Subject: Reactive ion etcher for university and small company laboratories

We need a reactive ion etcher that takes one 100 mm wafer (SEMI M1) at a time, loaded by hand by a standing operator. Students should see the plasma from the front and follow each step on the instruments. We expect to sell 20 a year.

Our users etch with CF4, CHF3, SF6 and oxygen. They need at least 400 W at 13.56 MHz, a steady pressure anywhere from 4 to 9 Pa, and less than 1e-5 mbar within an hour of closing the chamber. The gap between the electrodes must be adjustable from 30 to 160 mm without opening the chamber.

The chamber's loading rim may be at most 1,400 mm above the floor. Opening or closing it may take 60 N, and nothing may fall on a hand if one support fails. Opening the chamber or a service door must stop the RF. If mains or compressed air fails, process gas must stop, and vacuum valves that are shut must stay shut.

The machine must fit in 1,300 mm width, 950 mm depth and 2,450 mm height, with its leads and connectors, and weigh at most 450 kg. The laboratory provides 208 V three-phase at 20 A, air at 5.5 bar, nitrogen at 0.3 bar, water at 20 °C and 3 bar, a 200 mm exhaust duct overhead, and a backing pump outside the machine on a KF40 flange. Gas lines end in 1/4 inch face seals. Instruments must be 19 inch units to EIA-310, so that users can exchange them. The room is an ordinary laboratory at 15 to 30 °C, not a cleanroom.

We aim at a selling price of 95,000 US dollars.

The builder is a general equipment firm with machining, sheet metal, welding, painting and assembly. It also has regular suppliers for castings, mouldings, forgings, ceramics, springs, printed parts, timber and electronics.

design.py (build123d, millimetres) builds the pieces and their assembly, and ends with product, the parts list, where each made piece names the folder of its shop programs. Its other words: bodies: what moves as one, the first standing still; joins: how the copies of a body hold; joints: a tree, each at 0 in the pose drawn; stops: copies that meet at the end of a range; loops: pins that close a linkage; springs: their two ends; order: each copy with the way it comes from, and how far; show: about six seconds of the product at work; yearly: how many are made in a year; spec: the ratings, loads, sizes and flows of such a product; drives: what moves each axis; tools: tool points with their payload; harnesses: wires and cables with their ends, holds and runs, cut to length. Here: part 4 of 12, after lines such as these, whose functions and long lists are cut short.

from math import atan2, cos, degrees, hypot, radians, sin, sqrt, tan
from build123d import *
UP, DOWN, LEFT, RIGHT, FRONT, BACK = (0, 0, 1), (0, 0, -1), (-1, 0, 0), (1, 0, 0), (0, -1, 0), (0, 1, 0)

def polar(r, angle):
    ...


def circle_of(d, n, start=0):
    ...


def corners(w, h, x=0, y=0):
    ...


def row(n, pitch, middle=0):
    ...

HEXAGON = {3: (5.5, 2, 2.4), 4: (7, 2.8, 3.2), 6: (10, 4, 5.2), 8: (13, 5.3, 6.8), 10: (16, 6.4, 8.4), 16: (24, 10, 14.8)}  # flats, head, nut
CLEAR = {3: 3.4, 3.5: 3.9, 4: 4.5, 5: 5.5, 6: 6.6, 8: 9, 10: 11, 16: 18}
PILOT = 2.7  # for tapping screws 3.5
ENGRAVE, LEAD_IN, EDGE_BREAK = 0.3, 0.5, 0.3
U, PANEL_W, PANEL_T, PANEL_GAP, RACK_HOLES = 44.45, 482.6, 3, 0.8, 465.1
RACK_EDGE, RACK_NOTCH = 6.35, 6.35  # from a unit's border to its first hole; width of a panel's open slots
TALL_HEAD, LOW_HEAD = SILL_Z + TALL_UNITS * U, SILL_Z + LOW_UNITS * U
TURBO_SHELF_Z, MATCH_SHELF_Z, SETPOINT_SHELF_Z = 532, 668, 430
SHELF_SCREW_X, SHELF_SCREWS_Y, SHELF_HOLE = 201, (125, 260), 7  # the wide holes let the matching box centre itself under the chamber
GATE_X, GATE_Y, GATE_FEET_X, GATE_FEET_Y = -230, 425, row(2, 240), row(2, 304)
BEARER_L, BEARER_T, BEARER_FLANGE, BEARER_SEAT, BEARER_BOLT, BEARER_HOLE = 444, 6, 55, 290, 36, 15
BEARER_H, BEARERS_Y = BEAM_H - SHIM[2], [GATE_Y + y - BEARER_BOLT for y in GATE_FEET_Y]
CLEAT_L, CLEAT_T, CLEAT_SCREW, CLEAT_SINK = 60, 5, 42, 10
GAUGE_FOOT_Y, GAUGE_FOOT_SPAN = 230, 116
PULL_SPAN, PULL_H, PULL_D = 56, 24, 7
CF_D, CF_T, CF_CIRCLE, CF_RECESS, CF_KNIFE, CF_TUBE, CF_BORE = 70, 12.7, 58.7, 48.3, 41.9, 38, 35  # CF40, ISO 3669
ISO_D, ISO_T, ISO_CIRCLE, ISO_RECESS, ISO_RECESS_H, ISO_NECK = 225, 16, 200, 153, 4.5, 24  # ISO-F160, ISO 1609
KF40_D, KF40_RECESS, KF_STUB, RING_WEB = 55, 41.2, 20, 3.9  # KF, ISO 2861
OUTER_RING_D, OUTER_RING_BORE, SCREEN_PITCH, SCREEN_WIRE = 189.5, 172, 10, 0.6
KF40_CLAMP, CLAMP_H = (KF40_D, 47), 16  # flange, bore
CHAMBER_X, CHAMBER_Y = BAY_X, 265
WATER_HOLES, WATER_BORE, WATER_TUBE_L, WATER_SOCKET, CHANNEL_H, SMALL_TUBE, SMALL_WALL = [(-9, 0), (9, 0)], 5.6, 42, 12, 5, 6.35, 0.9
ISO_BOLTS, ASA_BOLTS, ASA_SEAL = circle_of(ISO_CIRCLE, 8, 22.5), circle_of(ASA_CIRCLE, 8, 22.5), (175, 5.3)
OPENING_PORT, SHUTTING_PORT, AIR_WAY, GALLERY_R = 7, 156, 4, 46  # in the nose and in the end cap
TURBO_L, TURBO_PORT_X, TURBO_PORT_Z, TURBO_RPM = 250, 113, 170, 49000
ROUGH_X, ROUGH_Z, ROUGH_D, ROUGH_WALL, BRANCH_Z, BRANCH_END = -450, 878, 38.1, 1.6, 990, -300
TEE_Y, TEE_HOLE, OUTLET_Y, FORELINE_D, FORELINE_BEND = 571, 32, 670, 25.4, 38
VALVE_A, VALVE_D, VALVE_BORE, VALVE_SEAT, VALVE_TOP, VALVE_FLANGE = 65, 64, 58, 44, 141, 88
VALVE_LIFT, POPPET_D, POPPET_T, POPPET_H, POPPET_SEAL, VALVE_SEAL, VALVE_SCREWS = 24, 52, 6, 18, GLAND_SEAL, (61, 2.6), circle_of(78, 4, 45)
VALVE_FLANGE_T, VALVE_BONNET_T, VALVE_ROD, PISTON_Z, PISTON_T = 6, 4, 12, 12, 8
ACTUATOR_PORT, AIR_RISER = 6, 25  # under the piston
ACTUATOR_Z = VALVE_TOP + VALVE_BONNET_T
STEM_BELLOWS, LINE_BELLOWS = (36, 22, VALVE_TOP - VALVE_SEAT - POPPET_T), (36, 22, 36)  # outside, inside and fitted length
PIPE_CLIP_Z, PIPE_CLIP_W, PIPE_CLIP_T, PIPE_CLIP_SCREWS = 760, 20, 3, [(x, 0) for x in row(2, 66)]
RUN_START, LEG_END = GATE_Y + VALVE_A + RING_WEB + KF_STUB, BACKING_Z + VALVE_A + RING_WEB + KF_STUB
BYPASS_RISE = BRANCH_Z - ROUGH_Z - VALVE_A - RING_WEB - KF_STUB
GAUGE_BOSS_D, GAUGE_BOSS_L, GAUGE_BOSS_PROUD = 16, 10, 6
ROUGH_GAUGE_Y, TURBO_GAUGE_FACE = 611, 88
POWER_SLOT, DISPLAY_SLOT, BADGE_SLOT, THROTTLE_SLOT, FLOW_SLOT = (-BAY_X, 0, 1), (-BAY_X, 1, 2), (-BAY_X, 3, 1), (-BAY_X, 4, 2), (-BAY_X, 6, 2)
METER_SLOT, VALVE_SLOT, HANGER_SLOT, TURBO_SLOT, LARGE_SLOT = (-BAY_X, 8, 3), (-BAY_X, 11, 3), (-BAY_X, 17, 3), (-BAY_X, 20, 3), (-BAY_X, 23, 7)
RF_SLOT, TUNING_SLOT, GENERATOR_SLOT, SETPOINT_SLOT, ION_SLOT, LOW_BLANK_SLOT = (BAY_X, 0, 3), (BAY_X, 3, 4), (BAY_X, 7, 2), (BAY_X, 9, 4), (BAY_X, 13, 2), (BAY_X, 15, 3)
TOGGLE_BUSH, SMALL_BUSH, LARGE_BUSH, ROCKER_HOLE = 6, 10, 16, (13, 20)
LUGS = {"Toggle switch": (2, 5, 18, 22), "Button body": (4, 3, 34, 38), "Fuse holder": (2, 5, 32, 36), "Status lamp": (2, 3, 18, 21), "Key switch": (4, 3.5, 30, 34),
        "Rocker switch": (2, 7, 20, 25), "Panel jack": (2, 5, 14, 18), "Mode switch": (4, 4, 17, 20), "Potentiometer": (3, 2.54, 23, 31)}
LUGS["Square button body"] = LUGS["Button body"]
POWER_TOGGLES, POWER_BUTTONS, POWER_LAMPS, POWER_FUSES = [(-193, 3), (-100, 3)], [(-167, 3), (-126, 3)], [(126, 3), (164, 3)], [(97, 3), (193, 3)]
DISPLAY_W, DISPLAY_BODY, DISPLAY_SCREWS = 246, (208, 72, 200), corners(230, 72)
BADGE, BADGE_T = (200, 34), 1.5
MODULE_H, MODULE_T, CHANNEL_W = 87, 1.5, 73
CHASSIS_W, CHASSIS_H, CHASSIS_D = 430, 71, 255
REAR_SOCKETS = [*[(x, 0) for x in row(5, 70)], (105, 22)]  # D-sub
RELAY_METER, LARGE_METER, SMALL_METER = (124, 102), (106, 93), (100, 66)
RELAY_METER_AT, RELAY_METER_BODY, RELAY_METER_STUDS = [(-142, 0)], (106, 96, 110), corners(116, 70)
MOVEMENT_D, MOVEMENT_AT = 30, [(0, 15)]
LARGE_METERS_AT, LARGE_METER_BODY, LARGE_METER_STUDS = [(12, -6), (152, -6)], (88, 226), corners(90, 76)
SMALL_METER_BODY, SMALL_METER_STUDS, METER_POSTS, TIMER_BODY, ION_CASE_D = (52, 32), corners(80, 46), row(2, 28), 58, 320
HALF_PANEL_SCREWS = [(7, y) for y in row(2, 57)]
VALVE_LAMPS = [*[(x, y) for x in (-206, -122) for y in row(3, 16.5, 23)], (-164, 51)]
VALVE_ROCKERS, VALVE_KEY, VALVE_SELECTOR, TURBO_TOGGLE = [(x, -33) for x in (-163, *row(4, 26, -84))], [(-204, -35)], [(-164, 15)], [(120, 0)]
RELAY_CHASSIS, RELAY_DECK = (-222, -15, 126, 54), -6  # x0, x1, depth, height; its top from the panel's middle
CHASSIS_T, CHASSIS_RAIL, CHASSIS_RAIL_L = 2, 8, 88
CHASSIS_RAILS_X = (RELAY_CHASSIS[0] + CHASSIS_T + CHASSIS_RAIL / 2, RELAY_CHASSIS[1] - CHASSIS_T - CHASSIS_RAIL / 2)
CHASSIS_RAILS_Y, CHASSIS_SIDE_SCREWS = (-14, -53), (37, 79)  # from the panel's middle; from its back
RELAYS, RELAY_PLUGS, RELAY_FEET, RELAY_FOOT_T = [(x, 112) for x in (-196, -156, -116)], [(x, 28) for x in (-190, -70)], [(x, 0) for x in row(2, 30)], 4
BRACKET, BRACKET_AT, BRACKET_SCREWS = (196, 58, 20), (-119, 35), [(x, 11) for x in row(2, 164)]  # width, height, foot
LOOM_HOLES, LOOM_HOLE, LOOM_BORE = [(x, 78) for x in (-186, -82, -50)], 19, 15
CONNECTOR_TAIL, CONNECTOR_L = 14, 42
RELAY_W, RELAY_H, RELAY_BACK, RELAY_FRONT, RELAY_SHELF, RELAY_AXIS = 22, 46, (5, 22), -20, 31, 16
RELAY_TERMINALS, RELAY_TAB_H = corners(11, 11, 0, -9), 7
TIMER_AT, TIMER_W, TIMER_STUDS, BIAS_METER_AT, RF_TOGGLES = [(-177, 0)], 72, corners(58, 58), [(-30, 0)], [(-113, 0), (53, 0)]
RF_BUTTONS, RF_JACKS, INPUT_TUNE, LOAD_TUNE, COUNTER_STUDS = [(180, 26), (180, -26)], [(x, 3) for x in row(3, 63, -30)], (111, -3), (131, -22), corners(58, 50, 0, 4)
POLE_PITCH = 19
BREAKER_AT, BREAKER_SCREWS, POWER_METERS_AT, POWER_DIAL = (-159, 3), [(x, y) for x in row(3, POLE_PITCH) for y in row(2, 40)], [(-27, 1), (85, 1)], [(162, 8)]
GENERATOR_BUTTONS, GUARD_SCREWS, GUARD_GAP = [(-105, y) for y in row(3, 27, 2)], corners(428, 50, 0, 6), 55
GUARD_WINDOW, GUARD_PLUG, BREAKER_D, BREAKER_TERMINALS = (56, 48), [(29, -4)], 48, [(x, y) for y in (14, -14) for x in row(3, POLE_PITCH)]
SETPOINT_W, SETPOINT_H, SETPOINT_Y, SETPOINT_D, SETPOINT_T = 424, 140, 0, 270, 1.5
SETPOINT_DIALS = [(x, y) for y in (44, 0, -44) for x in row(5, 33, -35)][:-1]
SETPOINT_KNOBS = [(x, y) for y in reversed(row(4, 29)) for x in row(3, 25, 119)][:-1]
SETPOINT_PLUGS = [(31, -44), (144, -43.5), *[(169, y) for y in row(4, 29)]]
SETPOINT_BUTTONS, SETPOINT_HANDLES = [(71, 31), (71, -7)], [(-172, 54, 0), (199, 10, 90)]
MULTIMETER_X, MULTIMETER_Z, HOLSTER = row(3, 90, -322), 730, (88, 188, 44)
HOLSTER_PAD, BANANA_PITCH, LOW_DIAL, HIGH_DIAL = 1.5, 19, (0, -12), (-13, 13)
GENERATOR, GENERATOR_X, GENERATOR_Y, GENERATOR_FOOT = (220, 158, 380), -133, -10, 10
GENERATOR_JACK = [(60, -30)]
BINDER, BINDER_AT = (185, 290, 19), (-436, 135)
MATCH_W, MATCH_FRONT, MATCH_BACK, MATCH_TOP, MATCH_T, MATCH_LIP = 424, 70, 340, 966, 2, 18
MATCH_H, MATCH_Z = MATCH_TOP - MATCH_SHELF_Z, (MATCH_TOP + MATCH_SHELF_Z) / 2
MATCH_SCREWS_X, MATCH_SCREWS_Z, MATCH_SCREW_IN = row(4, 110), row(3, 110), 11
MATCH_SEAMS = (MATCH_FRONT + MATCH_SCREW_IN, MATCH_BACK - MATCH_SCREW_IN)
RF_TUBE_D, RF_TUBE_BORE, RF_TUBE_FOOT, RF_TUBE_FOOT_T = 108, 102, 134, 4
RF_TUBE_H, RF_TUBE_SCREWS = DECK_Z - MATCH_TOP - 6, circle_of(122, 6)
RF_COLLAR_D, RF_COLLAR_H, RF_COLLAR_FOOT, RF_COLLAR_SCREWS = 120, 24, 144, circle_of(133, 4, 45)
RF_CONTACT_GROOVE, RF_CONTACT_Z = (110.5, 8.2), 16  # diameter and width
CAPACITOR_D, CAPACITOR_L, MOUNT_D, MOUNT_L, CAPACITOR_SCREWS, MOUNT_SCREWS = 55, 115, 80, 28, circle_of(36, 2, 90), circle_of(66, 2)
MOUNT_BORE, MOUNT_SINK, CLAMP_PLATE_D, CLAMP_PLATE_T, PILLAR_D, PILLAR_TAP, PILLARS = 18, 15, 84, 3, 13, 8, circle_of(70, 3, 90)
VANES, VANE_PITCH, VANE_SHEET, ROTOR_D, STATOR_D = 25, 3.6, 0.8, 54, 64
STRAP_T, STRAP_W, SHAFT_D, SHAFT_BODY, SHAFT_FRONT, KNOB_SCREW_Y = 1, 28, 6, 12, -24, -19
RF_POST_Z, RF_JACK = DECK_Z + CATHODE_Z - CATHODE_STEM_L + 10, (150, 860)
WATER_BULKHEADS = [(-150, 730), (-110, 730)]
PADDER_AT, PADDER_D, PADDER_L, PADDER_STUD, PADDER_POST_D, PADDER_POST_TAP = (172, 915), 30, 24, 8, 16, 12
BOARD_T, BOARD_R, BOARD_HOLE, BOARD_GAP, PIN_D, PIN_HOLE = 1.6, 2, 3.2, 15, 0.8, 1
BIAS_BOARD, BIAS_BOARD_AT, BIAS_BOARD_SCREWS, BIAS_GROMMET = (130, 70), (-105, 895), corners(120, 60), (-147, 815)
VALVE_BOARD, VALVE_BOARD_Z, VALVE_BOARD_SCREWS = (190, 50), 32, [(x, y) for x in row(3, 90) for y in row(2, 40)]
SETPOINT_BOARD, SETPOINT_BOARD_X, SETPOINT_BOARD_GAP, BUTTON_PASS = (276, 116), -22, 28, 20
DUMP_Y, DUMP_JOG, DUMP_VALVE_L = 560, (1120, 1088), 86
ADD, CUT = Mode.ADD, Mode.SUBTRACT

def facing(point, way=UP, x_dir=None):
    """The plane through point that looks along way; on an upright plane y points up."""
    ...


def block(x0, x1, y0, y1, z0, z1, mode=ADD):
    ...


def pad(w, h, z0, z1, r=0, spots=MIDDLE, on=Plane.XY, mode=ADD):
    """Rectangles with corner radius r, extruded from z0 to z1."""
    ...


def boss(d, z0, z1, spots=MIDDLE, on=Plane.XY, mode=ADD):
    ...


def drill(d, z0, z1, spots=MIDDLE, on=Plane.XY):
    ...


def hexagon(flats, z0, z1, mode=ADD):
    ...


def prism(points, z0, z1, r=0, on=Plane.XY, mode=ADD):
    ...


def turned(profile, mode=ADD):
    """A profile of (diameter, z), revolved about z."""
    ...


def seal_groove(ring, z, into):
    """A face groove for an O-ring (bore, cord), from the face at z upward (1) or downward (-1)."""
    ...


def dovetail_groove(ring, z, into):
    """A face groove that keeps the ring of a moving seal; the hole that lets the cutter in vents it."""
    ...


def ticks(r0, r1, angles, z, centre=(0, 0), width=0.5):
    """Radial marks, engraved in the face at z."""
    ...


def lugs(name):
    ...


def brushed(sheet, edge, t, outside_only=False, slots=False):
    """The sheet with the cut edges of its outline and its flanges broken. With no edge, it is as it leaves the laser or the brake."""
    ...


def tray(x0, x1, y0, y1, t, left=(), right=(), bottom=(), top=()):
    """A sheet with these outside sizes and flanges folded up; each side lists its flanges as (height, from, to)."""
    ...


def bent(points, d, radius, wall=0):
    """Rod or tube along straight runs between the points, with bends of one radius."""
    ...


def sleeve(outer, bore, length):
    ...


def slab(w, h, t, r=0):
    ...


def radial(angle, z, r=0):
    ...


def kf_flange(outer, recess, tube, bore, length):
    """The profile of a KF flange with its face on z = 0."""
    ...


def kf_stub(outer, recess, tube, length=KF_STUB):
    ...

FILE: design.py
def make_turbopump_case():
    with BuildPart() as case:
        turned([(151, ISO_RECESS_H), (ISO_RECESS, ISO_RECESS_H), (ISO_RECESS, 0), (ISO_D, 0), (ISO_D, ISO_T), (159, ISO_T), (159, TURBO_L / 2), (164, TURBO_L / 2),
                (164, TURBO_L), (0, TURBO_L), (0, TURBO_L / 2), (151, TURBO_L / 2)])
        drill(CLEAR[10], 0, ISO_T, ISO_BOLTS)
        block(-124, -70, -60, 60, 132, 247)  # motor connector and water jacket
        add(facing((TURBO_PORT_X, 0, TURBO_PORT_Z), LEFT).location * kf_stub(KF40_D, KF40_RECESS, 28, 36))
        boss(GAUGE_BOSS_D, 70, TURBO_GAUGE_FACE, on=radial(90, TURBO_PORT_Z))
        drill(10, 56, TURBO_GAUGE_FACE, on=radial(90, TURBO_PORT_Z))  # gauge port, open to the foreline side
        drill(24.7, 50, TURBO_PORT_X - 3, [(0, TURBO_PORT_Z)], Plane.YZ)
        drill(20, TURBO_L / 2, TURBO_PORT_Z, [(62, 0), (0, 62)])
        drill(20.1, TURBO_L / 2, TURBO_L - 30)
        with BuildSketch(Plane.XY.offset(ISO_RECESS_H + 0.5)):
            for along in (0, 90):
                with Locations(*[Rot(0, 0, along) * Pos(0, y) for y in row(ISO_RECESS // SCREEN_PITCH, SCREEN_PITCH)]):
                    Rectangle(ISO_D, SCREEN_WIRE)
            Circle(ISO_RECESS / 2, mode=Mode.INTERSECT)
        extrude(amount=SCREEN_WIRE)
    return case.part


def make_turbopump_rotor():
    with BuildPart() as rotor:
        boss(60, 12, TURBO_L / 2 - 1)
        boss(20, 12, TURBO_L - 30)
        with Locations(*[Rot(0, 0, 30 * k + 10 * stage) * Pos(50, 0, 22 + 30 * stage) * Rot(40, 0, 0) for stage in range(3) for k in range(12)]):
            Box(47, 17, 1.5)
    return rotor.part


# ---------------------------------------------------------------- Roughing and backing lines


def make_angle_valve_body():
    neck = kf_flange(KF40_D, KF40_RECESS, ROUGH_D, CF_BORE, 26)[:-1]
    with BuildPart() as body:
        turned([*neck, (VALVE_D - 6, 26), (VALVE_D, 29), (VALVE_D, VALVE_TOP - VALVE_FLANGE_T), (VALVE_FLANGE, VALVE_TOP - VALVE_FLANGE_T), (VALVE_FLANGE, VALVE_TOP),
                (VALVE_BORE, VALVE_TOP), (VALVE_BORE, VALVE_SEAT), (CF_BORE, VALVE_SEAT)])
        seal_groove(VALVE_SEAL, VALVE_TOP, -1)
        drill(CLEAR[4], VALVE_TOP - VALVE_FLANGE_T, VALVE_TOP, VALVE_SCREWS)
        drill(ROUGH_D + 0.1, -VALVE_D, 0, [(0, VALVE_A)], Plane.XZ)
    return body.part


def make_angle_valve_port():
    with BuildPart() as port:
        add(kf_stub(KF40_D, KF40_RECESS, ROUGH_D, VALVE_A - 20))
        drill(VALVE_BORE, -ROUGH_D, ROUGH_D, [(0, VALVE_A)], Plane.XZ)
    return port.part


def make_poppet():
    with BuildPart() as poppet:
        turned([(0, 0), (POPPET_D, 0), (POPPET_D, POPPET_T), (20, POPPET_T), (20, POPPET_H), (0, POPPET_H)])
        dovetail_groove(POPPET_SEAL, 0, 1)
        drill(8, 5, POPPET_H)
    return poppet.part


def make_valve_bonnet():
    with BuildPart() as bonnet:
        add(sleeve(VALVE_FLANGE, VALVE_ROD + 2, VALVE_BONNET_T))
        drill(CLEAR[4], 0, VALVE_BONNET_T, VALVE_SCREWS)
    return bonnet.part


def make_stem_bellows():
    """Welded to poppet and bonnet: the rod stays in air."""
    return sleeve(*STEM_BELLOWS)


def make_valve_actuator_case():
    with BuildPart() as case:
        turned([(0, 0), (VALVE_FLANGE + 2, 0), (VALVE_FLANGE + 2, 24), (76, 24), (76, 52), (0, 52)])
        screws = circle_of(VALVE_FLANGE - 5, 4, 45)
        drill(10, 24, 52, screws)  # a flute over each screw head
        boss(6, 24, 27, screws)
        drill(VALVE_ROD + 0.1, 0, 52)  # under the cap, a key holds the rod while the poppet is screwed on
        drill(63, PISTON_Z, PISTON_Z + PISTON_T + VALVE_LIFT)
        drill(AIR_WAY, AIR_RISER, VALVE_FLANGE, [(0, ACTUATOR_PORT)], Plane.XZ)
        drill(AIR_WAY + 1, ACTUATOR_PORT / 2, PISTON_Z, [(0, -AIR_RISER)])
        drill(4, 0, 12, VALVE_SCREWS)
    return case.part


def make_valve_actuator_cap():
    with BuildPart() as cap:
        turned([(0, 0), (60, 0), (60, 30), (56, 32), (0, 32)])
        boss(7, 32, 34, circle_of(46, 4, 45))  # screw heads
    return cap.part


def make_valve_actuator_rod():
    shoulder, top = VALVE_SEAT + POPPET_H - ACTUATOR_Z, PISTON_Z + PISTON_T
    with BuildPart() as rod:
        turned([(0, shoulder - 8), (8, shoulder - 8), (8, shoulder), (VALVE_ROD, shoulder), (VALVE_ROD, PISTON_Z), (62.9, PISTON_Z), (62.9, top), (0, top)])
        hexagon(5, top - 6, top, CUT)
    return rod.part


def make_kf_clamp_half(flange, bore):
    """It lies toward +y, with the hinge at -x and the lug at +x."""
    r, half = (flange + 15) / 2, CLAMP_H / 2
    groove = [(d, 4.97 + (flange - d) / 2 * tan(radians(15))) for d in (bore, flange + 2)]
    with BuildPart() as clamp:
        boss(2 * r, -half, half)
        block(r - 6, r + 14, 0, 9, -half, half)
        block(-2 * r, 2 * r, -r, 1, -half, half, CUT)
        block(-r - 7, 2 - r, 1, 6, 0, half)
        boss(12, 0, half, [(-r - 7, 0)])
        block(r + 4.8, r + 14, 0, 9, -3.2, 3.2, CUT)
        turned(groove + [(d, -z) for d, z in reversed(groove)], CUT)
        drill(bore, -half, half)
    return clamp.part


def make_kf_clamp_bolt():
    with BuildPart() as bolt:
        boss(6, -13, 25, on=Plane.XZ)
        boss(10, -13, -9, on=Plane.XZ)
        boss(11, 9, 17, on=Plane.XZ)
        pad(3, 10, -13, 13, spots=[(0, -18)])
    return bolt.part


def make_weld_flange():
    return kf_stub(KF40_D, KF40_RECESS, ROUGH_D)


def make_reducing_flange():
    return kf_stub(KF40_D, KF40_RECESS, FORELINE_D)


def mitred_pipe(length):
    """Along z; the mitre crosses its axis at that length, and leaves its long side toward -x."""
    with BuildPart() as pipe:
        add(sleeve(ROUGH_D, ROUGH_D - 2 * ROUGH_WALL, length + ROUGH_D))
        split(bisect_by=Plane((0, 0, length), z_dir=(1, 0, 1)), keep=Keep.BOTTOM)
    return pipe.part


def make_bypass_riser():
    return mitred_pipe(BYPASS_RISE)


def make_bypass_pipe():
    return mitred_pipe(BRANCH_END - ROUGH_X)

def make_roughing_pipe():
    with BuildPart() as pipe:
        add(sleeve(ROUGH_D, ROUGH_D - 2 * ROUGH_WALL, OUTLET_Y - KF_STUB - RUN_START))
        drill(TEE_HOLE, 0, ROUGH_D, [(0, TEE_Y - RUN_START)], Plane.XZ)
        drill(SMALL_TUBE + 0.05, -ROUGH_D, 0, [(0, DUMP_Y - RUN_START)], Plane.XZ)
        drill(GAUGE_BOSS_D + 0.1, 0, ROUGH_D, [(0, ROUGH_GAUGE_Y - RUN_START)], Plane.XZ)
    return pipe.part


def make_tee_leg():
    with BuildPart() as leg:
        add(sleeve(ROUGH_D, ROUGH_D - 2 * ROUGH_WALL, ROUGH_Z - LEG_END - 6))
        drill(ROUGH_D + 0.1, -ROUGH_D, ROUGH_D, [(0, ROUGH_Z - LEG_END)], Plane.XZ)
    return leg.part


def backing_path():
    return [(GATE_X - TURBO_PORT_X - RING_WEB - KF_STUB - LINE_BELLOWS[2] - ROUGH_X, 0, 0), (0, 0, 0), (0, TEE_Y - VALVE_A - RING_WEB - KF_STUB - GATE_Y, 0)]


def make_backing_pipe():
    with BuildPart() as pipe:
        bent(backing_path(), FORELINE_D, FORELINE_BEND, ROUGH_WALL)
    return pipe.part


def make_backing_bellows():
    """Opens the ring of roughing and backing pipes: it gives 2.5 every way, so that nothing strains the pump's port."""
    outer, bore, length = LINE_BELLOWS
    with BuildPart() as bellows:
        boss(FORELINE_D, 0, length)
        for z in row(8, 4, length / 2):
            boss(outer, z - 1, z + 1)
        drill(bore, 0, length)
    return bellows.part


def make_pipe_clip():
    """Its feet lie on z = 0; the pipe runs along y."""
    axis = TEE_Y - BEARERS_Y[1] - BEARER_T
    with BuildPart() as clip:
        pad(2 * PIPE_CLIP_SCREWS[1][0] + 16, PIPE_CLIP_W, 0, PIPE_CLIP_T)
        for d, mode in ((ROUGH_D + 2 * PIPE_CLIP_T, ADD), (ROUGH_D, CUT)):
            pad(d, PIPE_CLIP_W, 0, axis, mode=mode)
            boss(d, -PIPE_CLIP_W / 2, PIPE_CLIP_W / 2, [(0, axis)], Plane.XZ, mode)
        pad(10, CLEAR[6], 0, PIPE_CLIP_T, 3, PIPE_CLIP_SCREWS, mode=CUT)
    return clip.part


# ---------------------------------------------------------------- Rack panels and instruments


def slot_middle(slot):
    bay, above, units = slot
    return bay, (TALL_HEAD if bay < 0 else LOW_HEAD) - (above + units / 2) * U


def rack_screws(slot):
    units = slot[2]
    return corners(RACK_HOLES, units * U - 2 * (RACK_EDGE if units < 3 else U - RACK_EDGE)) + corners(RACK_HOLES, U + 2 * RACK_EDGE) * (units > 5)


def rack_panel(slot):
    pad(PANEL_W, slot[2] * U - PANEL_GAP, -PANEL_T, 0, 1)
    with BuildSketch() as notches:
        with Locations(*[(x * PANEL_W / RACK_HOLES, y) for x, y in rack_screws(slot)]):
            SlotCenterToCenter(PANEL_W - RACK_HOLES, RACK_NOTCH)
    extrude(notches.sketch, PANEL_T, dir=DOWN, mode=CUT)


def pierce(d, spots):
    drill(d + 0.3, -PANEL_T, 0, spots)


def around(spots, pattern):
    return [(x + u, y + v) for x, y in spots for u, v in pattern]


def meter_holes(spots, barrel, studs):
    pierce(barrel + 1, spots)
    drill(CLEAR[3], -PANEL_T, 0, around(spots, studs))


def make_power_panel(edge=EDGE_BREAK):
    with BuildPart() as panel:
        rack_panel(POWER_SLOT)
        pierce(TOGGLE_BUSH, POWER_TOGGLES)
        pierce(LARGE_BUSH, POWER_BUTTONS + POWER_LAMPS)
        pierce(SMALL_BUSH, POWER_FUSES)
    return brushed(panel.part, edge, PANEL_T)


def make_display_panel(edge=EDGE_BREAK):
    with BuildPart() as panel:
        rack_panel(DISPLAY_SLOT)
        pad(DISPLAY_BODY[0] + 1, DISPLAY_BODY[1] + 1, -PANEL_T, 0, mode=CUT)
        drill(4, -PANEL_T, 0, DISPLAY_SCREWS)
    return brushed(panel.part, edge, PANEL_T)


def blank_panel(slot):
    with BuildPart() as panel:
        rack_panel(slot)
    return panel.part


def make_small_blank_panel(edge=EDGE_BREAK):
    return brushed(blank_panel(BADGE_SLOT), edge, PANEL_T)


def make_blank_panel(edge=EDGE_BREAK):
    return brushed(blank_panel(HANGER_SLOT), edge, PANEL_T)


def make_large_blank_panel(edge=EDGE_BREAK):
    return brushed(blank_panel(LARGE_SLOT), edge, PANEL_T)


def make_name_plate():
    return slab(*BADGE, BADGE_T, 1)


def make_meter_panel(edge=EDGE_BREAK):
    with BuildPart() as panel:
        rack_panel(METER_SLOT)
        meter_holes(LARGE_METERS_AT, LARGE_METER_BODY[0], LARGE_METER_STUDS)
        pad(RELAY_METER_BODY[0] + 0.6, RELAY_METER_BODY[1] + 0.6, -PANEL_T, 0, spots=RELAY_METER_AT, mode=CUT)
        drill(CLEAR[3], -PANEL_T, 0, around(RELAY_METER_AT, RELAY_METER_STUDS))
    return brushed(panel.part, edge, PANEL_T)


def half_panel(side):
    rack_panel(VALVE_SLOT)
    pad(PANEL_W, PANEL_W, -PANEL_T, 0, spots=[(-side * (PANEL_W - PANEL_GAP) / 2, 0)], mode=CUT)
    drill(CLEAR[4], -PANEL_T, 0, [(side * x, y) for x, y in HALF_PANEL_SCREWS])


def chassis_rails():
    return [(x, y) for x in CHASSIS_RAILS_X for y in CHASSIS_RAILS_Y]


def make_valve_panel(edge=EDGE_BREAK):
    with BuildPart() as panel:
        half_panel(-1)
        pierce(TOGGLE_BUSH, VALVE_LAMPS)
        pierce(SMALL_BUSH, VALVE_SELECTOR)
        pierce(LARGE_BUSH, VALVE_KEY)
        pad(ROCKER_HOLE[0] + 0.2, ROCKER_HOLE[1] + 0.2, -PANEL_T, 0, spots=VALVE_ROCKERS, mode=CUT)
        drill(CLEAR[3], -PANEL_T, 0, chassis_rails())
    return brushed(panel.part, edge, PANEL_T)


def make_turbo_switch_panel(edge=EDGE_BREAK):
    with BuildPart() as panel:
        half_panel(1)
        pierce(TOGGLE_BUSH, TURBO_TOGGLE)
    return brushed(panel.part, edge, PANEL_T)


def make_panel_joiner():
    with BuildPart() as strip:
        pad(27, 80, 0, PANEL_T, 2)
        drill(4, 0, PANEL_T, [(side * x, y) for x, y in HALF_PANEL_SCREWS for side in (-1, 1)])
    return strip.part


def make_relay_chassis():
    """Seen from below: y runs to the panel, at y = 0."""
    x0, x1, depth, high = RELAY_CHASSIS
    with BuildPart() as chassis:
        tray(x0, x1, -depth, 0, CHASSIS_T, left=[(high, 5 - depth, 0)], right=[(high, 5 - depth, 0)], bottom=[(high, x0 + 5, x1 - 5)])
        drill(3, 0, CHASSIS_T, [(x, -y) for x, y in around(RELAYS, RELAY_FEET) + around([BRACKET_AT], BRACKET_SCREWS)])
        drill(LOOM_HOLE, 0, CHASSIS_T, [(x, -y) for x, y in LOOM_HOLES])
        drill(LARGE_BUSH + 0.3, depth - CHASSIS_T, depth, RELAY_PLUGS, Plane.XZ)
        drill(CLEAR[3], x0, x1, [(-back, RELAY_DECK - y) for back in CHASSIS_SIDE_SCREWS for y in CHASSIS_RAILS_Y], Plane.YZ)
    return chassis.part


def make_chassis_rail():
    with BuildPart() as rail:
        pad(CHASSIS_RAIL, CHASSIS_RAIL, 0, CHASSIS_RAIL_L)
        drill(3, 0, 10)
        drill(3, -CHASSIS_RAIL, CHASSIS_RAIL, [(0, z) for z in CHASSIS_SIDE_SCREWS], Plane.YZ)
    return rail.part


def make_board_bracket():
    """Seen from behind; it stands on y = 0."""
    w, h, foot = BRACKET
    with BuildPart() as bracket:
        tray(-w / 2, w / 2, 0, h, CHASSIS_T, bottom=[(foot, -w / 2, w / 2)])
        drill(CLEAR[3], 0, CHASSIS_T, around([(0, VALVE_BOARD_Z)], VALVE_BOARD_SCREWS))
        drill(CLEAR[3], -CHASSIS_T, 0, BRACKET_SCREWS, Plane.XZ)
    return bracket.part


def bare_board(size, screws):
    with BuildPart() as board:
        pad(*size, 0, BOARD_T, BOARD_R)
        drill(BOARD_HOLE, 0, BOARD_T, screws)
    return board.part


def make_valve_board():
    return bare_board(VALVE_BOARD, VALVE_BOARD_SCREWS)


def make_rf_panel(edge=EDGE_BREAK):
    with BuildPart() as panel:
        rack_panel(RF_SLOT)
        meter_holes(TIMER_AT, TIMER_BODY, TIMER_STUDS)
        meter_holes(BIAS_METER_AT, SMALL_METER_BODY[0], SMALL_METER_STUDS)
        pierce(TOGGLE_BUSH, RF_TOGGLES)
        pierce(LARGE_BUSH, RF_BUTTONS)
        pierce(SHAFT_D + 1, [INPUT_TUNE])
        ticks(20, 29, range(0, 181, 18), 0, INPUT_TUNE, 0.3)
    return brushed(panel.part, edge, PANEL_T)


def make_tuning_panel(edge=EDGE_BREAK):
    with BuildPart() as panel:
        rack_panel(TUNING_SLOT)
        pierce(SMALL_BUSH, RF_JACKS)
        pierce(SHAFT_D + 1, [LOAD_TUNE])
        drill(CLEAR[3], -PANEL_T, 0, around([LOAD_TUNE], COUNTER_STUDS))
    return brushed(panel.part, edge, PANEL_T)


def make_generator_panel(edge=EDGE_BREAK):
    with BuildPart() as panel:
        rack_panel(GENERATOR_SLOT)
        meter_holes(POWER_METERS_AT, SMALL_METER_BODY[0], SMALL_METER_STUDS)
        pierce(LARGE_BUSH, GENERATOR_BUTTONS)
        pierce(SMALL_BUSH, POWER_DIAL)
        pad(49, 25, -PANEL_T, 0, 1, [BREAKER_AT], mode=CUT)
        drill(CLEAR[3], -PANEL_T, 0, around([BREAKER_AT], BREAKER_SCREWS))
        drill(CLEAR[4], -PANEL_T, 0, GUARD_SCREWS)
    return brushed(panel.part, edge, PANEL_T)


def make_meter_guard():
    with BuildPart() as guard:
        pad(442, 72, 0, CHASSIS_T, 3, [(0, 2)])
        drill(CLEAR[4], 0, CHASSIS_T, GUARD_SCREWS)
        drill(LARGE_BUSH + 0.3, 0, CHASSIS_T, GUARD_PLUG)
        pad(*GUARD_WINDOW, 0, CHASSIS_T, 6, [BREAKER_AT], mode=CUT)
    return guard.part


def make_standoff(d, length):
    with BuildPart() as standoff:
        hexagon(HEXAGON[d][0], 0, length)
        for z in (0, length - 10):
            drill(d, z, z + 10)
    return standoff.part


def setpoint_handle_feet():
    return [(x + u, y + v) for x, y, angle in SETPOINT_HANDLES for u, v in circle_of(PULL_SPAN, 2, angle)]


def make_setpoint_panel(edge=EDGE_BREAK):
    with BuildPart() as panel:
        add(Pos(0, slot_middle(SETPOINT_SLOT)[1] - SETPOINT_SHELF_Z - SETPOINT_H / 2) * blank_panel(SETPOINT_SLOT))
        pierce(SMALL_BUSH, SETPOINT_DIALS + SETPOINT_KNOBS + SETPOINT_PLUGS)
        pierce(LARGE_BUSH, SETPOINT_BUTTONS)
        drill(CLEAR[4], -PANEL_T, 0, setpoint_handle_feet())
    return brushed(panel.part, edge, PANEL_T)


def make_setpoint_chassis():
    half, front = SETPOINT_W / 2 - 2, SETPOINT_Y + PANEL_T
    wall = [(SETPOINT_H - 20, front, front + SETPOINT_D - 4)]
    with BuildPart() as chassis:
        tray(-half, half, front, front + SETPOINT_D, SETPOINT_T, left=wall, right=wall, top=[(50, 4 - half, half - 4)])
    return chassis.part


def make_setpoint_board():
    """Seen from behind; it is soldered to the potentiometers' pins."""
    with BuildPart() as board:
        pad(*SETPOINT_BOARD, 0, BOARD_T, BOARD_R, [(SETPOINT_BOARD_X, 0)])
        drill(BUTTON_PASS, 0, BOARD_T, [(-x, y) for x, y in SETPOINT_BUTTONS])
        drill(PIN_HOLE, 0, BOARD_T, [(u - x, y) for x, y in SETPOINT_DIALS + SETPOINT_KNOBS for u in row(*LUGS["Potentiometer"][:2])])
    return board.part


def make_pressure_display():
    with BuildPart() as case:
        pad(DISPLAY_W, 2 * U - 3, 0, 2, 1)
        pad(*DISPLAY_BODY[:2], -DISPLAY_BODY[2], 0)
        pad(97, 43, 2, 7, 2, [(20, 13)])
        pad(89, 35, 5, 7, 1, [(20, 13)], mode=CUT)
        boss(9, 2, 5, [(-59, -4), (-11, -25)])
        boss(3, 5, 16, [(-59, -4), (-11, -25)])
        boss(4, 2, 3.5, [(x, y) for x in (-96, 96) for y in row(3, 37)])
        drill(CLEAR[4], 0, 2, DISPLAY_SCREWS)
    return case.part


def make_controller_case():
    with BuildPart() as case:
        rack_panel(THROTTLE_SLOT)
        pad(CHASSIS_W, CHASSIS_H, -CHASSIS_D, -PANEL_T, 2)
        boss(6, -CHASSIS_W / 2 - 1.5, CHASSIS_W / 2 + 1.5, [(-29, -118), (-29, -128)], Plane.YZ)
        boss(5, -CHASSIS_H / 2 - 1, CHASSIS_H / 2 + 1, corners(CHASSIS_W - 16, 136, 0, -CHASSIS_D / 2), Plane.XZ)  # screws and seams of the covers
        boss(5, -CHASSIS_H / 2 - 1, CHASSIS_H / 2 + 1, [(x, 10 - CHASSIS_D) for x in row(4, 120)], Plane.XZ)
        pad(1, 0.6, -CHASSIS_D, -PANEL_T, spots=corners(CHASSIS_W, CHASSIS_H - 5), mode=CUT)
        pad(1, CHASSIS_H - 5, 4 - CHASSIS_D, 4.6 - CHASSIS_D, spots=[(x, 0) for x in row(2, CHASSIS_W)], mode=CUT)
        drill(3, -CHASSIS_W / 2, 2 - CHASSIS_W / 2, [(-22, -215)], Plane.YZ)
        pad(40, 12, -CHASSIS_D - 6, -CHASSIS_D, 3, REAR_SOCKETS)
    return case.part


def module_faces(*modules):
    """The fronts of plug-in modules, each as (middle, width), with their seams and screws."""
    with BuildPart() as faces:
        for x, w in modules:
            pad(w, MODULE_H, 0, MODULE_T - 0.5, spots=[(x, 0)])
            pad(w - 1, MODULE_H, 0, MODULE_T, spots=[(x, 0)])
            boss(4, 0, MODULE_T + 0.8, [(u, y) for u in row(2 if w > 100 else 1, 0.65 * w, x) for y in row(2, MODULE_H - 8)])
    return faces.part


def make_key():
    with BuildPart() as key:
        pad(13, 14, 0, 4, 2)
        chamfer(key.edges().group_by(Axis.Z)[-1], 1)
    return key.part


def make_indicator():
    with BuildPart() as lamp:
        turned([(0, 0), (6, 0), (6, 1.5), (3, 3), (0, 3)])
    return lamp.part


def make_turbo_controller_face():
    with BuildPart() as face:
        rack_panel(TURBO_SLOT)
        boss(5, 0, 1.5, corners(CHASSIS_W + 4, 116))  # screw heads
    return face.part


def make_turbo_controller_case():
    floor = TURBO_SHELF_Z - slot_middle(TURBO_SLOT)[1]
    with BuildPart() as case:
        pad(CHASSIS_W, -2 * floor, -CHASSIS_D, -PANEL_T, 3)
        vents = [(x, y) for k, x in enumerate(row(8, 48)) for y in row(22, 6, 155 if k < 4 else 105)]
        pad(30, 3, -floor - 2, -floor, spots=vents, on=facing((0, 0, 0), BACK, RIGHT), mode=CUT)
    return case.part


def make_switch_lever():
    with BuildPart() as lever:
        turned([(0, 0), (9, 0), (9, 2), (6, 2), (6, 6), (2.5, 6), (3.5, 16), (0, 16)])
    return lever.part


def make_ion_controller_case():
    top = facing((0, U - 1.5, 0), BACK, RIGHT)
    with BuildPart() as case:
        pad(CHASSIS_W, 2 * U - 3, -ION_CASE_D, -PANEL_T, 2)
        pad(3, 40, -2, 0, spots=[(x, 42) for x in row(36, 10)], on=top, mode=CUT)  # vents
        boss(6, 0, 1.5, corners(CHASSIS_W - 26, ION_CASE_D - 32, 0, ION_CASE_D / 2), top)  # screws of the cover
    return case.part


def rocker_paddle():
    pad(ROCKER_HOLE[0] + 3, ROCKER_HOLE[1] + 6, 0, 2, 1)
    prism([(-10, 2), (10, 2), (10, 3), (0, 4), (-10, 7)], -5.5, 5.5, on=Plane.YZ)


def make_ion_controller_switch():
    with BuildPart() as switch:
        rocker_paddle()
    return switch.part


def make_rocker_switch():
    w, h = ROCKER_HOLE
    with BuildPart() as switch:
        rocker_paddle()
        pad(w, h, -20, 0)
        lugs("Rocker switch")
        prism([(-h / 2 - 0.6, -PANEL_T), (-h / 2, -9), (h / 2, -9), (h / 2 + 0.6, -PANEL_T)], -3, 3, on=Plane.YZ)
    return switch.part


def meter_bezel(w, h, studs):
    pad(w, h, 0, 13, 3)
    pad(w - 8, 0.56 * h, 9, 13, 1, [(0, 0.22 * h - 4)], mode=CUT)
    boss(3, -12, 0, studs)
    drill(5, 12, 13, [(0, -0.28 * h)])  # zero screw


def make_meter_case(size, body, studs):
    d, depth = body
    with BuildPart() as case:
        meter_bezel(*size, studs)
        turned([(0, 0), (d, 0), (d, 6 - depth), (d - 3, 6 - depth), (d - 3, 1.5 - depth), (d - 6, -depth), (0, -depth)])
        boss(5, -depth - 12, 0, [(x, 0) for x in METER_POSTS])
    return case.part


def make_meter_dial(w, h):
    pivot, reach = -0.3 * h, 0.62 * h
    with BuildPart() as dial:
        pad(w - 8, 0.56 * h, 9, 12, 1, [(0, 0.22 * h - 4)])
        ticks(reach - 5, reach, range(50, 131, 8), 12, (0, pivot), 0.7)
        pad(reach * 0.6, 0.8, 12, 12.6, spots=[Pos(0, pivot) * Rot(0, 0, 126) * Pos(0.72 * reach, 0)])  # hand
    return dial.part


def make_relay_meter_bezel():
    with BuildPart() as bezel:
        meter_bezel(*RELAY_METER, RELAY_METER_STUDS)
        drill(MOVEMENT_D, 0, 9, MOVEMENT_AT)
        boss(20, 12, 25, [(-4, -28)])
        boss(6, 12, 20, [(-50, -28)])
        boss(4, 12, 13, [(42, -28)])  # screw head
    return bezel.part


def make_relay_meter_box():
    """Its movement reaches through the bezel and carries the dial."""
    with BuildPart() as box:
        pad(*RELAY_METER_BODY[:2], -RELAY_METER_BODY[2], 0, 1)
        boss(MOVEMENT_D, 0, 9, MOVEMENT_AT)
        add(make_meter_dial(*RELAY_METER))
    return box.part


def make_setpoint_meter_case():
    """It stands on its foot at y = -104."""
    with BuildPart() as case:
        pad(100, 150, -36, 0, 3, [(0, -29)])
        pad(132, 4, -36, 0, spots=[(0, -102)])
        with Locations(*[facing((x, -100, -18), BACK) for x in row(2, GAUGE_FOOT_SPAN)]):
            CounterSinkHole(CLEAR[5] / 2, CLEAT_SINK / 2, 4, 90)
    return case.part


def make_timer_case():
    with BuildPart() as case:
        pad(TIMER_W, TIMER_W, 0, 6, 1)
        boss(TIMER_BODY, -58, 9)
        boss(3, -12, 0, TIMER_STUDS)
        ticks(22, 27, range(-60, 241, 15), 9)
    return case.part


def make_pointer_knob(d):
    with BuildPart() as knob:
        turned([(0, 0), (d, 0), (d - 3, 14), (d - 6, 15), (0, 15)])
        pad(3, d / 2 + 7, 0, 8, spots=[(0, d / 4 + 3.5)])
    return knob.part


def make_toggle_switch():
    with BuildPart() as switch:
        pad(12, 13, -PANEL_T - 15, -PANEL_T)
        lugs("Toggle switch")
        turned([(0, -PANEL_T), (TOGGLE_BUSH, -PANEL_T), (TOGGLE_BUSH, 6), (2.5, 6), (3.5, 16), (0, 16)])
    return switch.part


def make_button_body(w, h):
    with BuildPart() as body:
        pad(w, h, 0, 6, 1)
        boss(LARGE_BUSH, -14, 0)
        boss(14, -34, 0)
        lugs("Button body")
    return body.part


def make_fuse_holder():
    with BuildPart() as holder:
        turned([(0, -32), (9, -32), (9, -12), (SMALL_BUSH, -12), (SMALL_BUSH, 0), (17, 0), (17, 3), (13, 3), (12, 11), (0, 11)])
        lugs("Fuse holder")
    return holder.part


def make_status_lamp():
    with BuildPart() as lamp:
        pad(34, 9, 0, 4, 1)
        boss(TOGGLE_BUSH, -18, 0)
        lugs("Status lamp")
    return lamp.part


def make_key_switch():
    with BuildPart() as switch:
        turned([(0, -30), (LARGE_BUSH, -30), (LARGE_BUSH, 0), (21, 0), (19, 4), (0, 4)])
        pad(9, 2, -4, 4, spots=[Rot(0, 0, -35)], mode=CUT)
        lugs("Key switch")
    return switch.part


def make_panel_jack():
    with BuildPart() as jack:
        turned([(0, -14), (SMALL_BUSH, -14), (SMALL_BUSH, 0), (13, 0), (13, 2), (9.6, 2), (9.6, 13), (0, 13)])
        lugs("Panel jack")
    return jack.part


def rotary_body(depth):
    boss(22, -depth, -PANEL_T)
    boss(SMALL_BUSH, -PANEL_T, 5)
    boss(6, 5, 14)


def make_mode_switch():
    with BuildPart() as switch:
        rotary_body(LUGS["Mode switch"][2])
        lugs("Mode switch")
    return switch.part


def make_potentiometer():
    n, pitch, root, tip = LUGS["Potentiometer"]
    with BuildPart() as body:
        rotary_body(root)
        boss(PIN_D, -tip, -root, [(x, 0) for x in row(n, pitch)])
    return body.part


def dial_bore():
    drill(SMALL_BUSH, 0, 6)
    drill(6.1, 0, 15)


def make_turns_dial():
    with BuildPart() as dial:
        turned([(0, 0), (26, 0), (26, 8), (19, 11), (18, 23), (12, 23), (12, 22), (0, 22)])
        pad(7, 5, 0, 13, 1, [Rot(0, 0, 45) * Pos(15, 0)])  # brake lever
        ticks(6.5, 8.5, range(0, 360, 36), 23)
        dial_bore()
    return dial.part


def make_small_knob():
    with BuildPart() as knob:
        turned([(0, 0), (17, 0), (17, 6), (13, 8), (12, 14), (0, 14)])
        ticks(1, 5.5, [90], 14, width=1)
        dial_bore()
    return knob.part


def make_hole_plug():
    with BuildPart() as plug:
        turned([(0, 1.5), (12, 1.5), (15, 0), (10.2, 0), (10.2, -PANEL_T), (11.1, -PANEL_T), (9.8, -8), (8.6, -8), (8.6, 0), (0, 0)])
    return plug.part


def make_generator_breaker():
    with BuildPart() as breaker:
        pad(57, 52, -BREAKER_D, -PANEL_T)
        pad(6, 22, -PANEL_T, 10, 1, [(x, 0) for x in row(3, POLE_PITCH)])
        pad(46, 8, 6, 15, 1, [(0, -7)])
        drill(3, -11, -PANEL_T, BREAKER_SCREWS)
        drill(5, -BREAKER_D, 3 - BREAKER_D, BREAKER_TERMINALS)
    return breaker.part


def make_control_relay():
    """The moulded base of an open-frame relay: foot, upright back, and the shelf with its solder tabs."""
    back, rear = RELAY_BACK
    with BuildPart() as relay:
        pad(38, 16, 0, RELAY_FOOT_T, 4, [(0, 2)])
        pad(RELAY_W, rear - back, 0, RELAY_H, 2, [(0, (back + rear) / 2)])
        block(-RELAY_W / 2, RELAY_W / 2, RELAY_FRONT, back + 2, RELAY_SHELF - 3, RELAY_SHELF)
        pad(1.5, back - RELAY_FRONT, RELAY_SHELF, RELAY_SHELF + 4, spots=[(0, (back + RELAY_FRONT) / 2)])  # barrier
        pad(0.8, 4.8, RELAY_SHELF, RELAY_SHELF + RELAY_TAB_H, spots=RELAY_TERMINALS)
        pad(2, 9, RELAY_H - 22, RELAY_H - 6, spots=[(x, (back + rear) / 2) for x in row(2, RELAY_W)], mode=CUT)
        drill(CLEAR[3], 0, RELAY_FOOT_T, RELAY_FEET)
    return relay.part


def make_relay_yoke():
    """Frame and armature, with the core through the coil."""
    with BuildPart() as yoke:
        block(-8, 8, RELAY_FRONT, RELAY_BACK[0], RELAY_FOOT_T, RELAY_SHELF - 3)
        block(-8, 8, RELAY_FRONT + 2, RELAY_BACK[0] - 2, RELAY_FOOT_T + 2, RELAY_SHELF - 5, CUT)
        boss(6, -RELAY_BACK[0], -RELAY_FRONT - 3, [(0, RELAY_AXIS)], Plane.XZ)
    return yoke.part


def make_relay_coil():
    with BuildPart() as coil:
        turned([(6, 0), (18, 0), (18, 1), (15, 1), (15, 14), (18, 14), (18, 15), (6, 15)])
    return coil.part


def make_round_connector():
    """Socket and mated plug: ribbed coupling ring, back shell and cable clamp."""
    with BuildPart() as socket:
        turned([(0, -CONNECTOR_TAIL), (LARGE_BUSH, -CONNECTOR_TAIL), (LARGE_BUSH, 0), (30, 0), (30, 2), (25, 2), (25, 4), (30, 4), (30, 14), (27, 14), (27, 30), (24, 32), (18, 32), (18, CONNECTOR_L), (0, CONNECTOR_L)])
        drill(2.5, 4, 14, circle_of(31, 12, 15))
        pad(7, 27, CONNECTOR_L - 8, CONNECTOR_L - 1, 1)
        boss(5, -5.5, 5.5, [(y, CONNECTOR_L - 4.5) for y in row(2, 21)], Plane.YZ)
    return socket.part


def make_multimeter_holster():
    w, h, t = HOLSTER
    with BuildPart() as holster:
        pad(w, h, 0, t, 10)
        fillet(holster.edges().group_by(Axis.Z)[-1], 4)
        pad(74, 156, t - 14, t, 4, [(0, -6)], mode=CUT)
        pad(50, 90, -HOLSTER_PAD, 0, 4)
    return holster.part


def make_multimeter_body(dial):
    with BuildPart() as body:
        pad(74, 156, 0, 11, 4)
        boss(42, 11, 14, [dial])
        pad(40, 8, 14, 20, 3, [Pos(*dial) * Rot(0, 0, -40)])
        drill(4, 1, 11, [(x, -60) for x in row(4, BANANA_PITCH)])
    return body.part


def make_multimeter_adapter():
    with BuildPart() as adapter:
        pad(30, 13, 0, 16, 6)
        boss(9.6, 16, 27)
        boss(4, -10, 0, [(x, 0) for x in row(2, BANANA_PITCH)])
    return adapter.part


def make_generator_case():
    w, h, depth = GENERATOR
    with BuildPart() as case:
        pad(w, h, -depth, 0, 4)
        pad(w - 6, h - 6, -3, 0, 1, mode=CUT)
        boss(20, h / 2, h / 2 + GENERATOR_FOOT, corners(w - 50, depth - 80, 0, -depth / 2), Plane.XZ)
        for way in (LEFT, RIGHT):  # vents
            pad(90, 5, w / 2 - 2, w / 2, spots=[(0, z) for z in row(14, 12, -depth / 2)], on=facing((0, 0, 0), way), mode=CUT)
        boss(15.88, -depth - 18, -depth, GENERATOR_JACK)  # N jack
    return case.part


def make_generator_face():
    w, h, _ = GENERATOR
    with BuildPart() as face:
        pad(w - 6, h - 6, -3, -1, 1)
        boss(5, -1, 0.5, [(x, y) for x in row(3, 99) for y in row(3, 68) if x or y])  # screw heads
    return face.part


def make_log_binder():
    w, depth, t = BINDER
    with BuildPart() as binder:
        prism([(-w / 2, 0), (w / 2, 0), (w / 2, 0.6 * t), (-w / 2, t)], -depth / 2, depth / 2, 3, Plane.XZ)
    return binder.part


# ---------------------------------------------------------------- Matching network


def tune_axes():
    """x from the bay's middle and z of the input and load capacitors."""
    return [(x, slot_middle(slot)[1] + y) for slot, (x, y) in ((RF_SLOT, INPUT_TUNE), (TUNING_SLOT, LOAD_TUNE))]


def make_match_shell():
    """Left wall and roof, seen from inside."""
    leg = [(MATCH_W - MATCH_T, MATCH_FRONT, MATCH_BACK)]
    half = MATCH_H / 2
    with BuildPart() as shell:
        tray(MATCH_FRONT, MATCH_BACK, MATCH_T - half, half, MATCH_T, top=leg)
        drill(CLEAR[3.5], 0, MATCH_T, [(y, z) for y in MATCH_SEAMS for z in MATCH_SCREWS_Z])
        drill(CLEAR[3.5], -half, 0, [(y, MATCH_W / 2 + x) for y in MATCH_SEAMS for x in MATCH_SCREWS_X], Plane.XZ)
        drill(RF_TUBE_BORE, -half, 0, [(CHAMBER_Y, MATCH_W / 2)], Plane.XZ)
        drill(4, -half, 0, around([(CHAMBER_Y, MATCH_W / 2)], RF_COLLAR_SCREWS), Plane.XZ)
    return shell.part


def make_match_floor():
    with BuildPart() as floor:
        pad(MATCH_W - MATCH_T, MATCH_BACK - MATCH_FRONT, 0, MATCH_T, spots=[(-MATCH_T / 2, (MATCH_FRONT + MATCH_BACK) / 2)])
        drill(CLEAR[3.5], 0, MATCH_T, [(x, y) for y in MATCH_SEAMS for x in MATCH_SCREWS_X])
        drill(PILOT, 0, MATCH_T, [(x, y) for y in SHELF_SCREWS_Y for x in row(2, 2 * SHELF_SCREW_X)])
    return floor.part


def match_end():
    w, h = MATCH_W / 2 - MATCH_T, MATCH_H / 2 - MATCH_T
    across, upright = [(MATCH_LIP, 6 - w, w - 6)], [(MATCH_LIP, 6 - h, h - 6)]
    tray(-w, w, -h, h, MATCH_T, upright, upright, across, across)
    drill(PILOT, -h, h, [(x, MATCH_SCREW_IN) for x in MATCH_SCREWS_X], Plane.XZ)
    drill(PILOT, -w, w, [(y, MATCH_SCREW_IN) for y in MATCH_SCREWS_Z], Plane.YZ)


def make_match_front():
    """Seen from behind."""
    *axes, padder, board, grommet = [(-x, z - MATCH_Z) for x, z in (*tune_axes(), PADDER_AT, BIAS_BOARD_AT, BIAS_GROMMET)]
    with BuildPart() as wall:
        match_end()
        drill(SHAFT_BODY + 1, 0, MATCH_T, axes)
        drill(CLEAR[4], 0, MATCH_T, [*around(axes[:1], MOUNT_SCREWS), *around(axes[1:], PILLARS), padder])
        drill(CLEAR[3], 0, MATCH_T, around([board], BIAS_BOARD_SCREWS))
        drill(10, 0, MATCH_T, [grommet])
    return wall.part


def make_match_back():
    with BuildPart() as wall:
        match_end()
        drill(16.2, 0, MATCH_T, [(x, z - MATCH_Z) for x, z in (RF_JACK, *WATER_BULKHEADS)])
    return wall.part


def match_cover_screws():
    return [(y, z) for y in row(2, MATCH_BACK - MATCH_FRONT - 2 * MATCH_SCREW_IN) for z in MATCH_SCREWS_Z]


def make_match_cover():
    with BuildPart() as cover:
        pad(MATCH_BACK - MATCH_FRONT, MATCH_H - 1, 0, MATCH_T, 2)
        drill(CLEAR[3.5], 0, MATCH_T, match_cover_screws())
        drill(4, 0, MATCH_T, [(y, z + v) for y in row(12, 14) for z in (-105, 105) for v in row(2, 14)])
    return cover.part

def make_rf_tube():
    """Screwed under the chamber's floor, it carries the RF current back to the matching box."""
    with BuildPart() as tube:
        turned([(RF_TUBE_BORE, 0), (RF_TUBE_FOOT, 0), (RF_TUBE_FOOT, RF_TUBE_FOOT_T), (RF_TUBE_D, RF_TUBE_FOOT_T), (RF_TUBE_D, RF_TUBE_H - 3), (RF_TUBE_D - 3, RF_TUBE_H), (RF_TUBE_BORE, RF_TUBE_H)])
        drill(CLEAR[4], 0, RF_TUBE_FOOT_T, RF_TUBE_SCREWS)
    return tube.part


def make_rf_collar():
    """The tube slides in its contact band, which takes up 4 either way in the height of box and deck."""
    (d, width), bore = RF_CONTACT_GROOVE, RF_TUBE_D + 0.3
    with BuildPart() as collar:
        turned([(bore, 0), (RF_COLLAR_FOOT, 0), (RF_COLLAR_FOOT, RF_TUBE_FOOT_T), (RF_COLLAR_D, RF_TUBE_FOOT_T), (RF_COLLAR_D, RF_COLLAR_H), (bore, RF_COLLAR_H)])
        drill(d, RF_CONTACT_Z - width / 2, RF_CONTACT_Z + width / 2)
        drill(CLEAR[4], 0, RF_TUBE_FOOT_T, RF_COLLAR_SCREWS)
    return collar.part


def make_earthed_mount():
    """From the wall rearward along z."""
    length = MOUNT_L + STRAP_T
    with BuildPart() as mount:
        add(sleeve(MOUNT_D, MOUNT_BORE, length))
        drill(4, 0, 13, MOUNT_SCREWS)
        drill(CLEAR[4], 0, length, CAPACITOR_SCREWS)
        drill(8, 0, MOUNT_SINK, CAPACITOR_SCREWS)
    return mount.part


def make_clamp_plate():
    """Presses the coil's strap on the load capacitor, metal to metal, and stands on three ceramic pillars."""
    with BuildPart() as plate:
        add(sleeve(CLAMP_PLATE_D, MOUNT_BORE, CLAMP_PLATE_T))
        drill(CLEAR[4], 0, CLAMP_PLATE_T, CAPACITOR_SCREWS + PILLARS)
    return plate.part


def make_ceramic_pillar():
    length = MOUNT_L - CLAMP_PLATE_T
    with BuildPart() as pillar:
        boss(PILLAR_D, 0, length)
        for z in (0, length - PILLAR_TAP):
            drill(4, z, z + PILLAR_TAP)
    return pillar.part


def make_air_capacitor_frame():
    """Its stator vanes lie toward -y."""
    rear = CAPACITOR_L - 10
    with BuildPart() as frame:
        for z in row(VANES + 1, VANE_PITCH, CAPACITOR_L / 2):
            boss(STATOR_D, z - VANE_SHEET, z)
        block(-STATOR_D, STATOR_D, 0, STATOR_D, 0, CAPACITOR_L, CUT)
        drill(14, 0, CAPACITOR_L)
        boss(5, 0, rear, [polar(STATOR_D / 2, a) for a in (225, 315)])
        pad(STATOR_D, STATOR_D, 0, 8, 6)
        pad(STATOR_D, STATOR_D, rear, CAPACITOR_L, 6)
        drill(SHAFT_D + 0.06, 0, 8)
        drill(10, 2, 6.1)
        drill(4, 0, 8, CAPACITOR_SCREWS)
        drill(6, CAPACITOR_L - 9, CAPACITOR_L)
    return frame.part


def make_air_capacitor_rotor():
    """Drawn half meshed."""
    with BuildPart() as rotor:
        for z in row(VANES, VANE_PITCH, CAPACITOR_L / 2):
            boss(ROTOR_D, z - VANE_SHEET, z)
        block(0, ROTOR_D, -ROTOR_D, ROTOR_D, 0, CAPACITOR_L, CUT)
        boss(SHAFT_D, -20, CAPACITOR_L - 10.1)
        boss(9.8, 2, 6)
    return rotor.part


def make_capacitor_body():
    with BuildPart() as body:
        turned([(0, 0), (CAPACITOR_D, 0), (CAPACITOR_D, 46), (50, 46), (50, 80), (CAPACITOR_D, 80), (CAPACITOR_D, CAPACITOR_L), (0, CAPACITOR_L)])
        drill(SHAFT_D + 0.06, 0, 30)
        drill(10, 30, 34.1)
        drill(4, 0, 8, CAPACITOR_SCREWS)
        drill(6, CAPACITOR_L - 9, CAPACITOR_L)
    return body.part


def make_capacitor_screw():
    with BuildPart() as screw:
        boss(SHAFT_D, -20, 30)
        boss(9.8, 30, 34)
    return screw.part
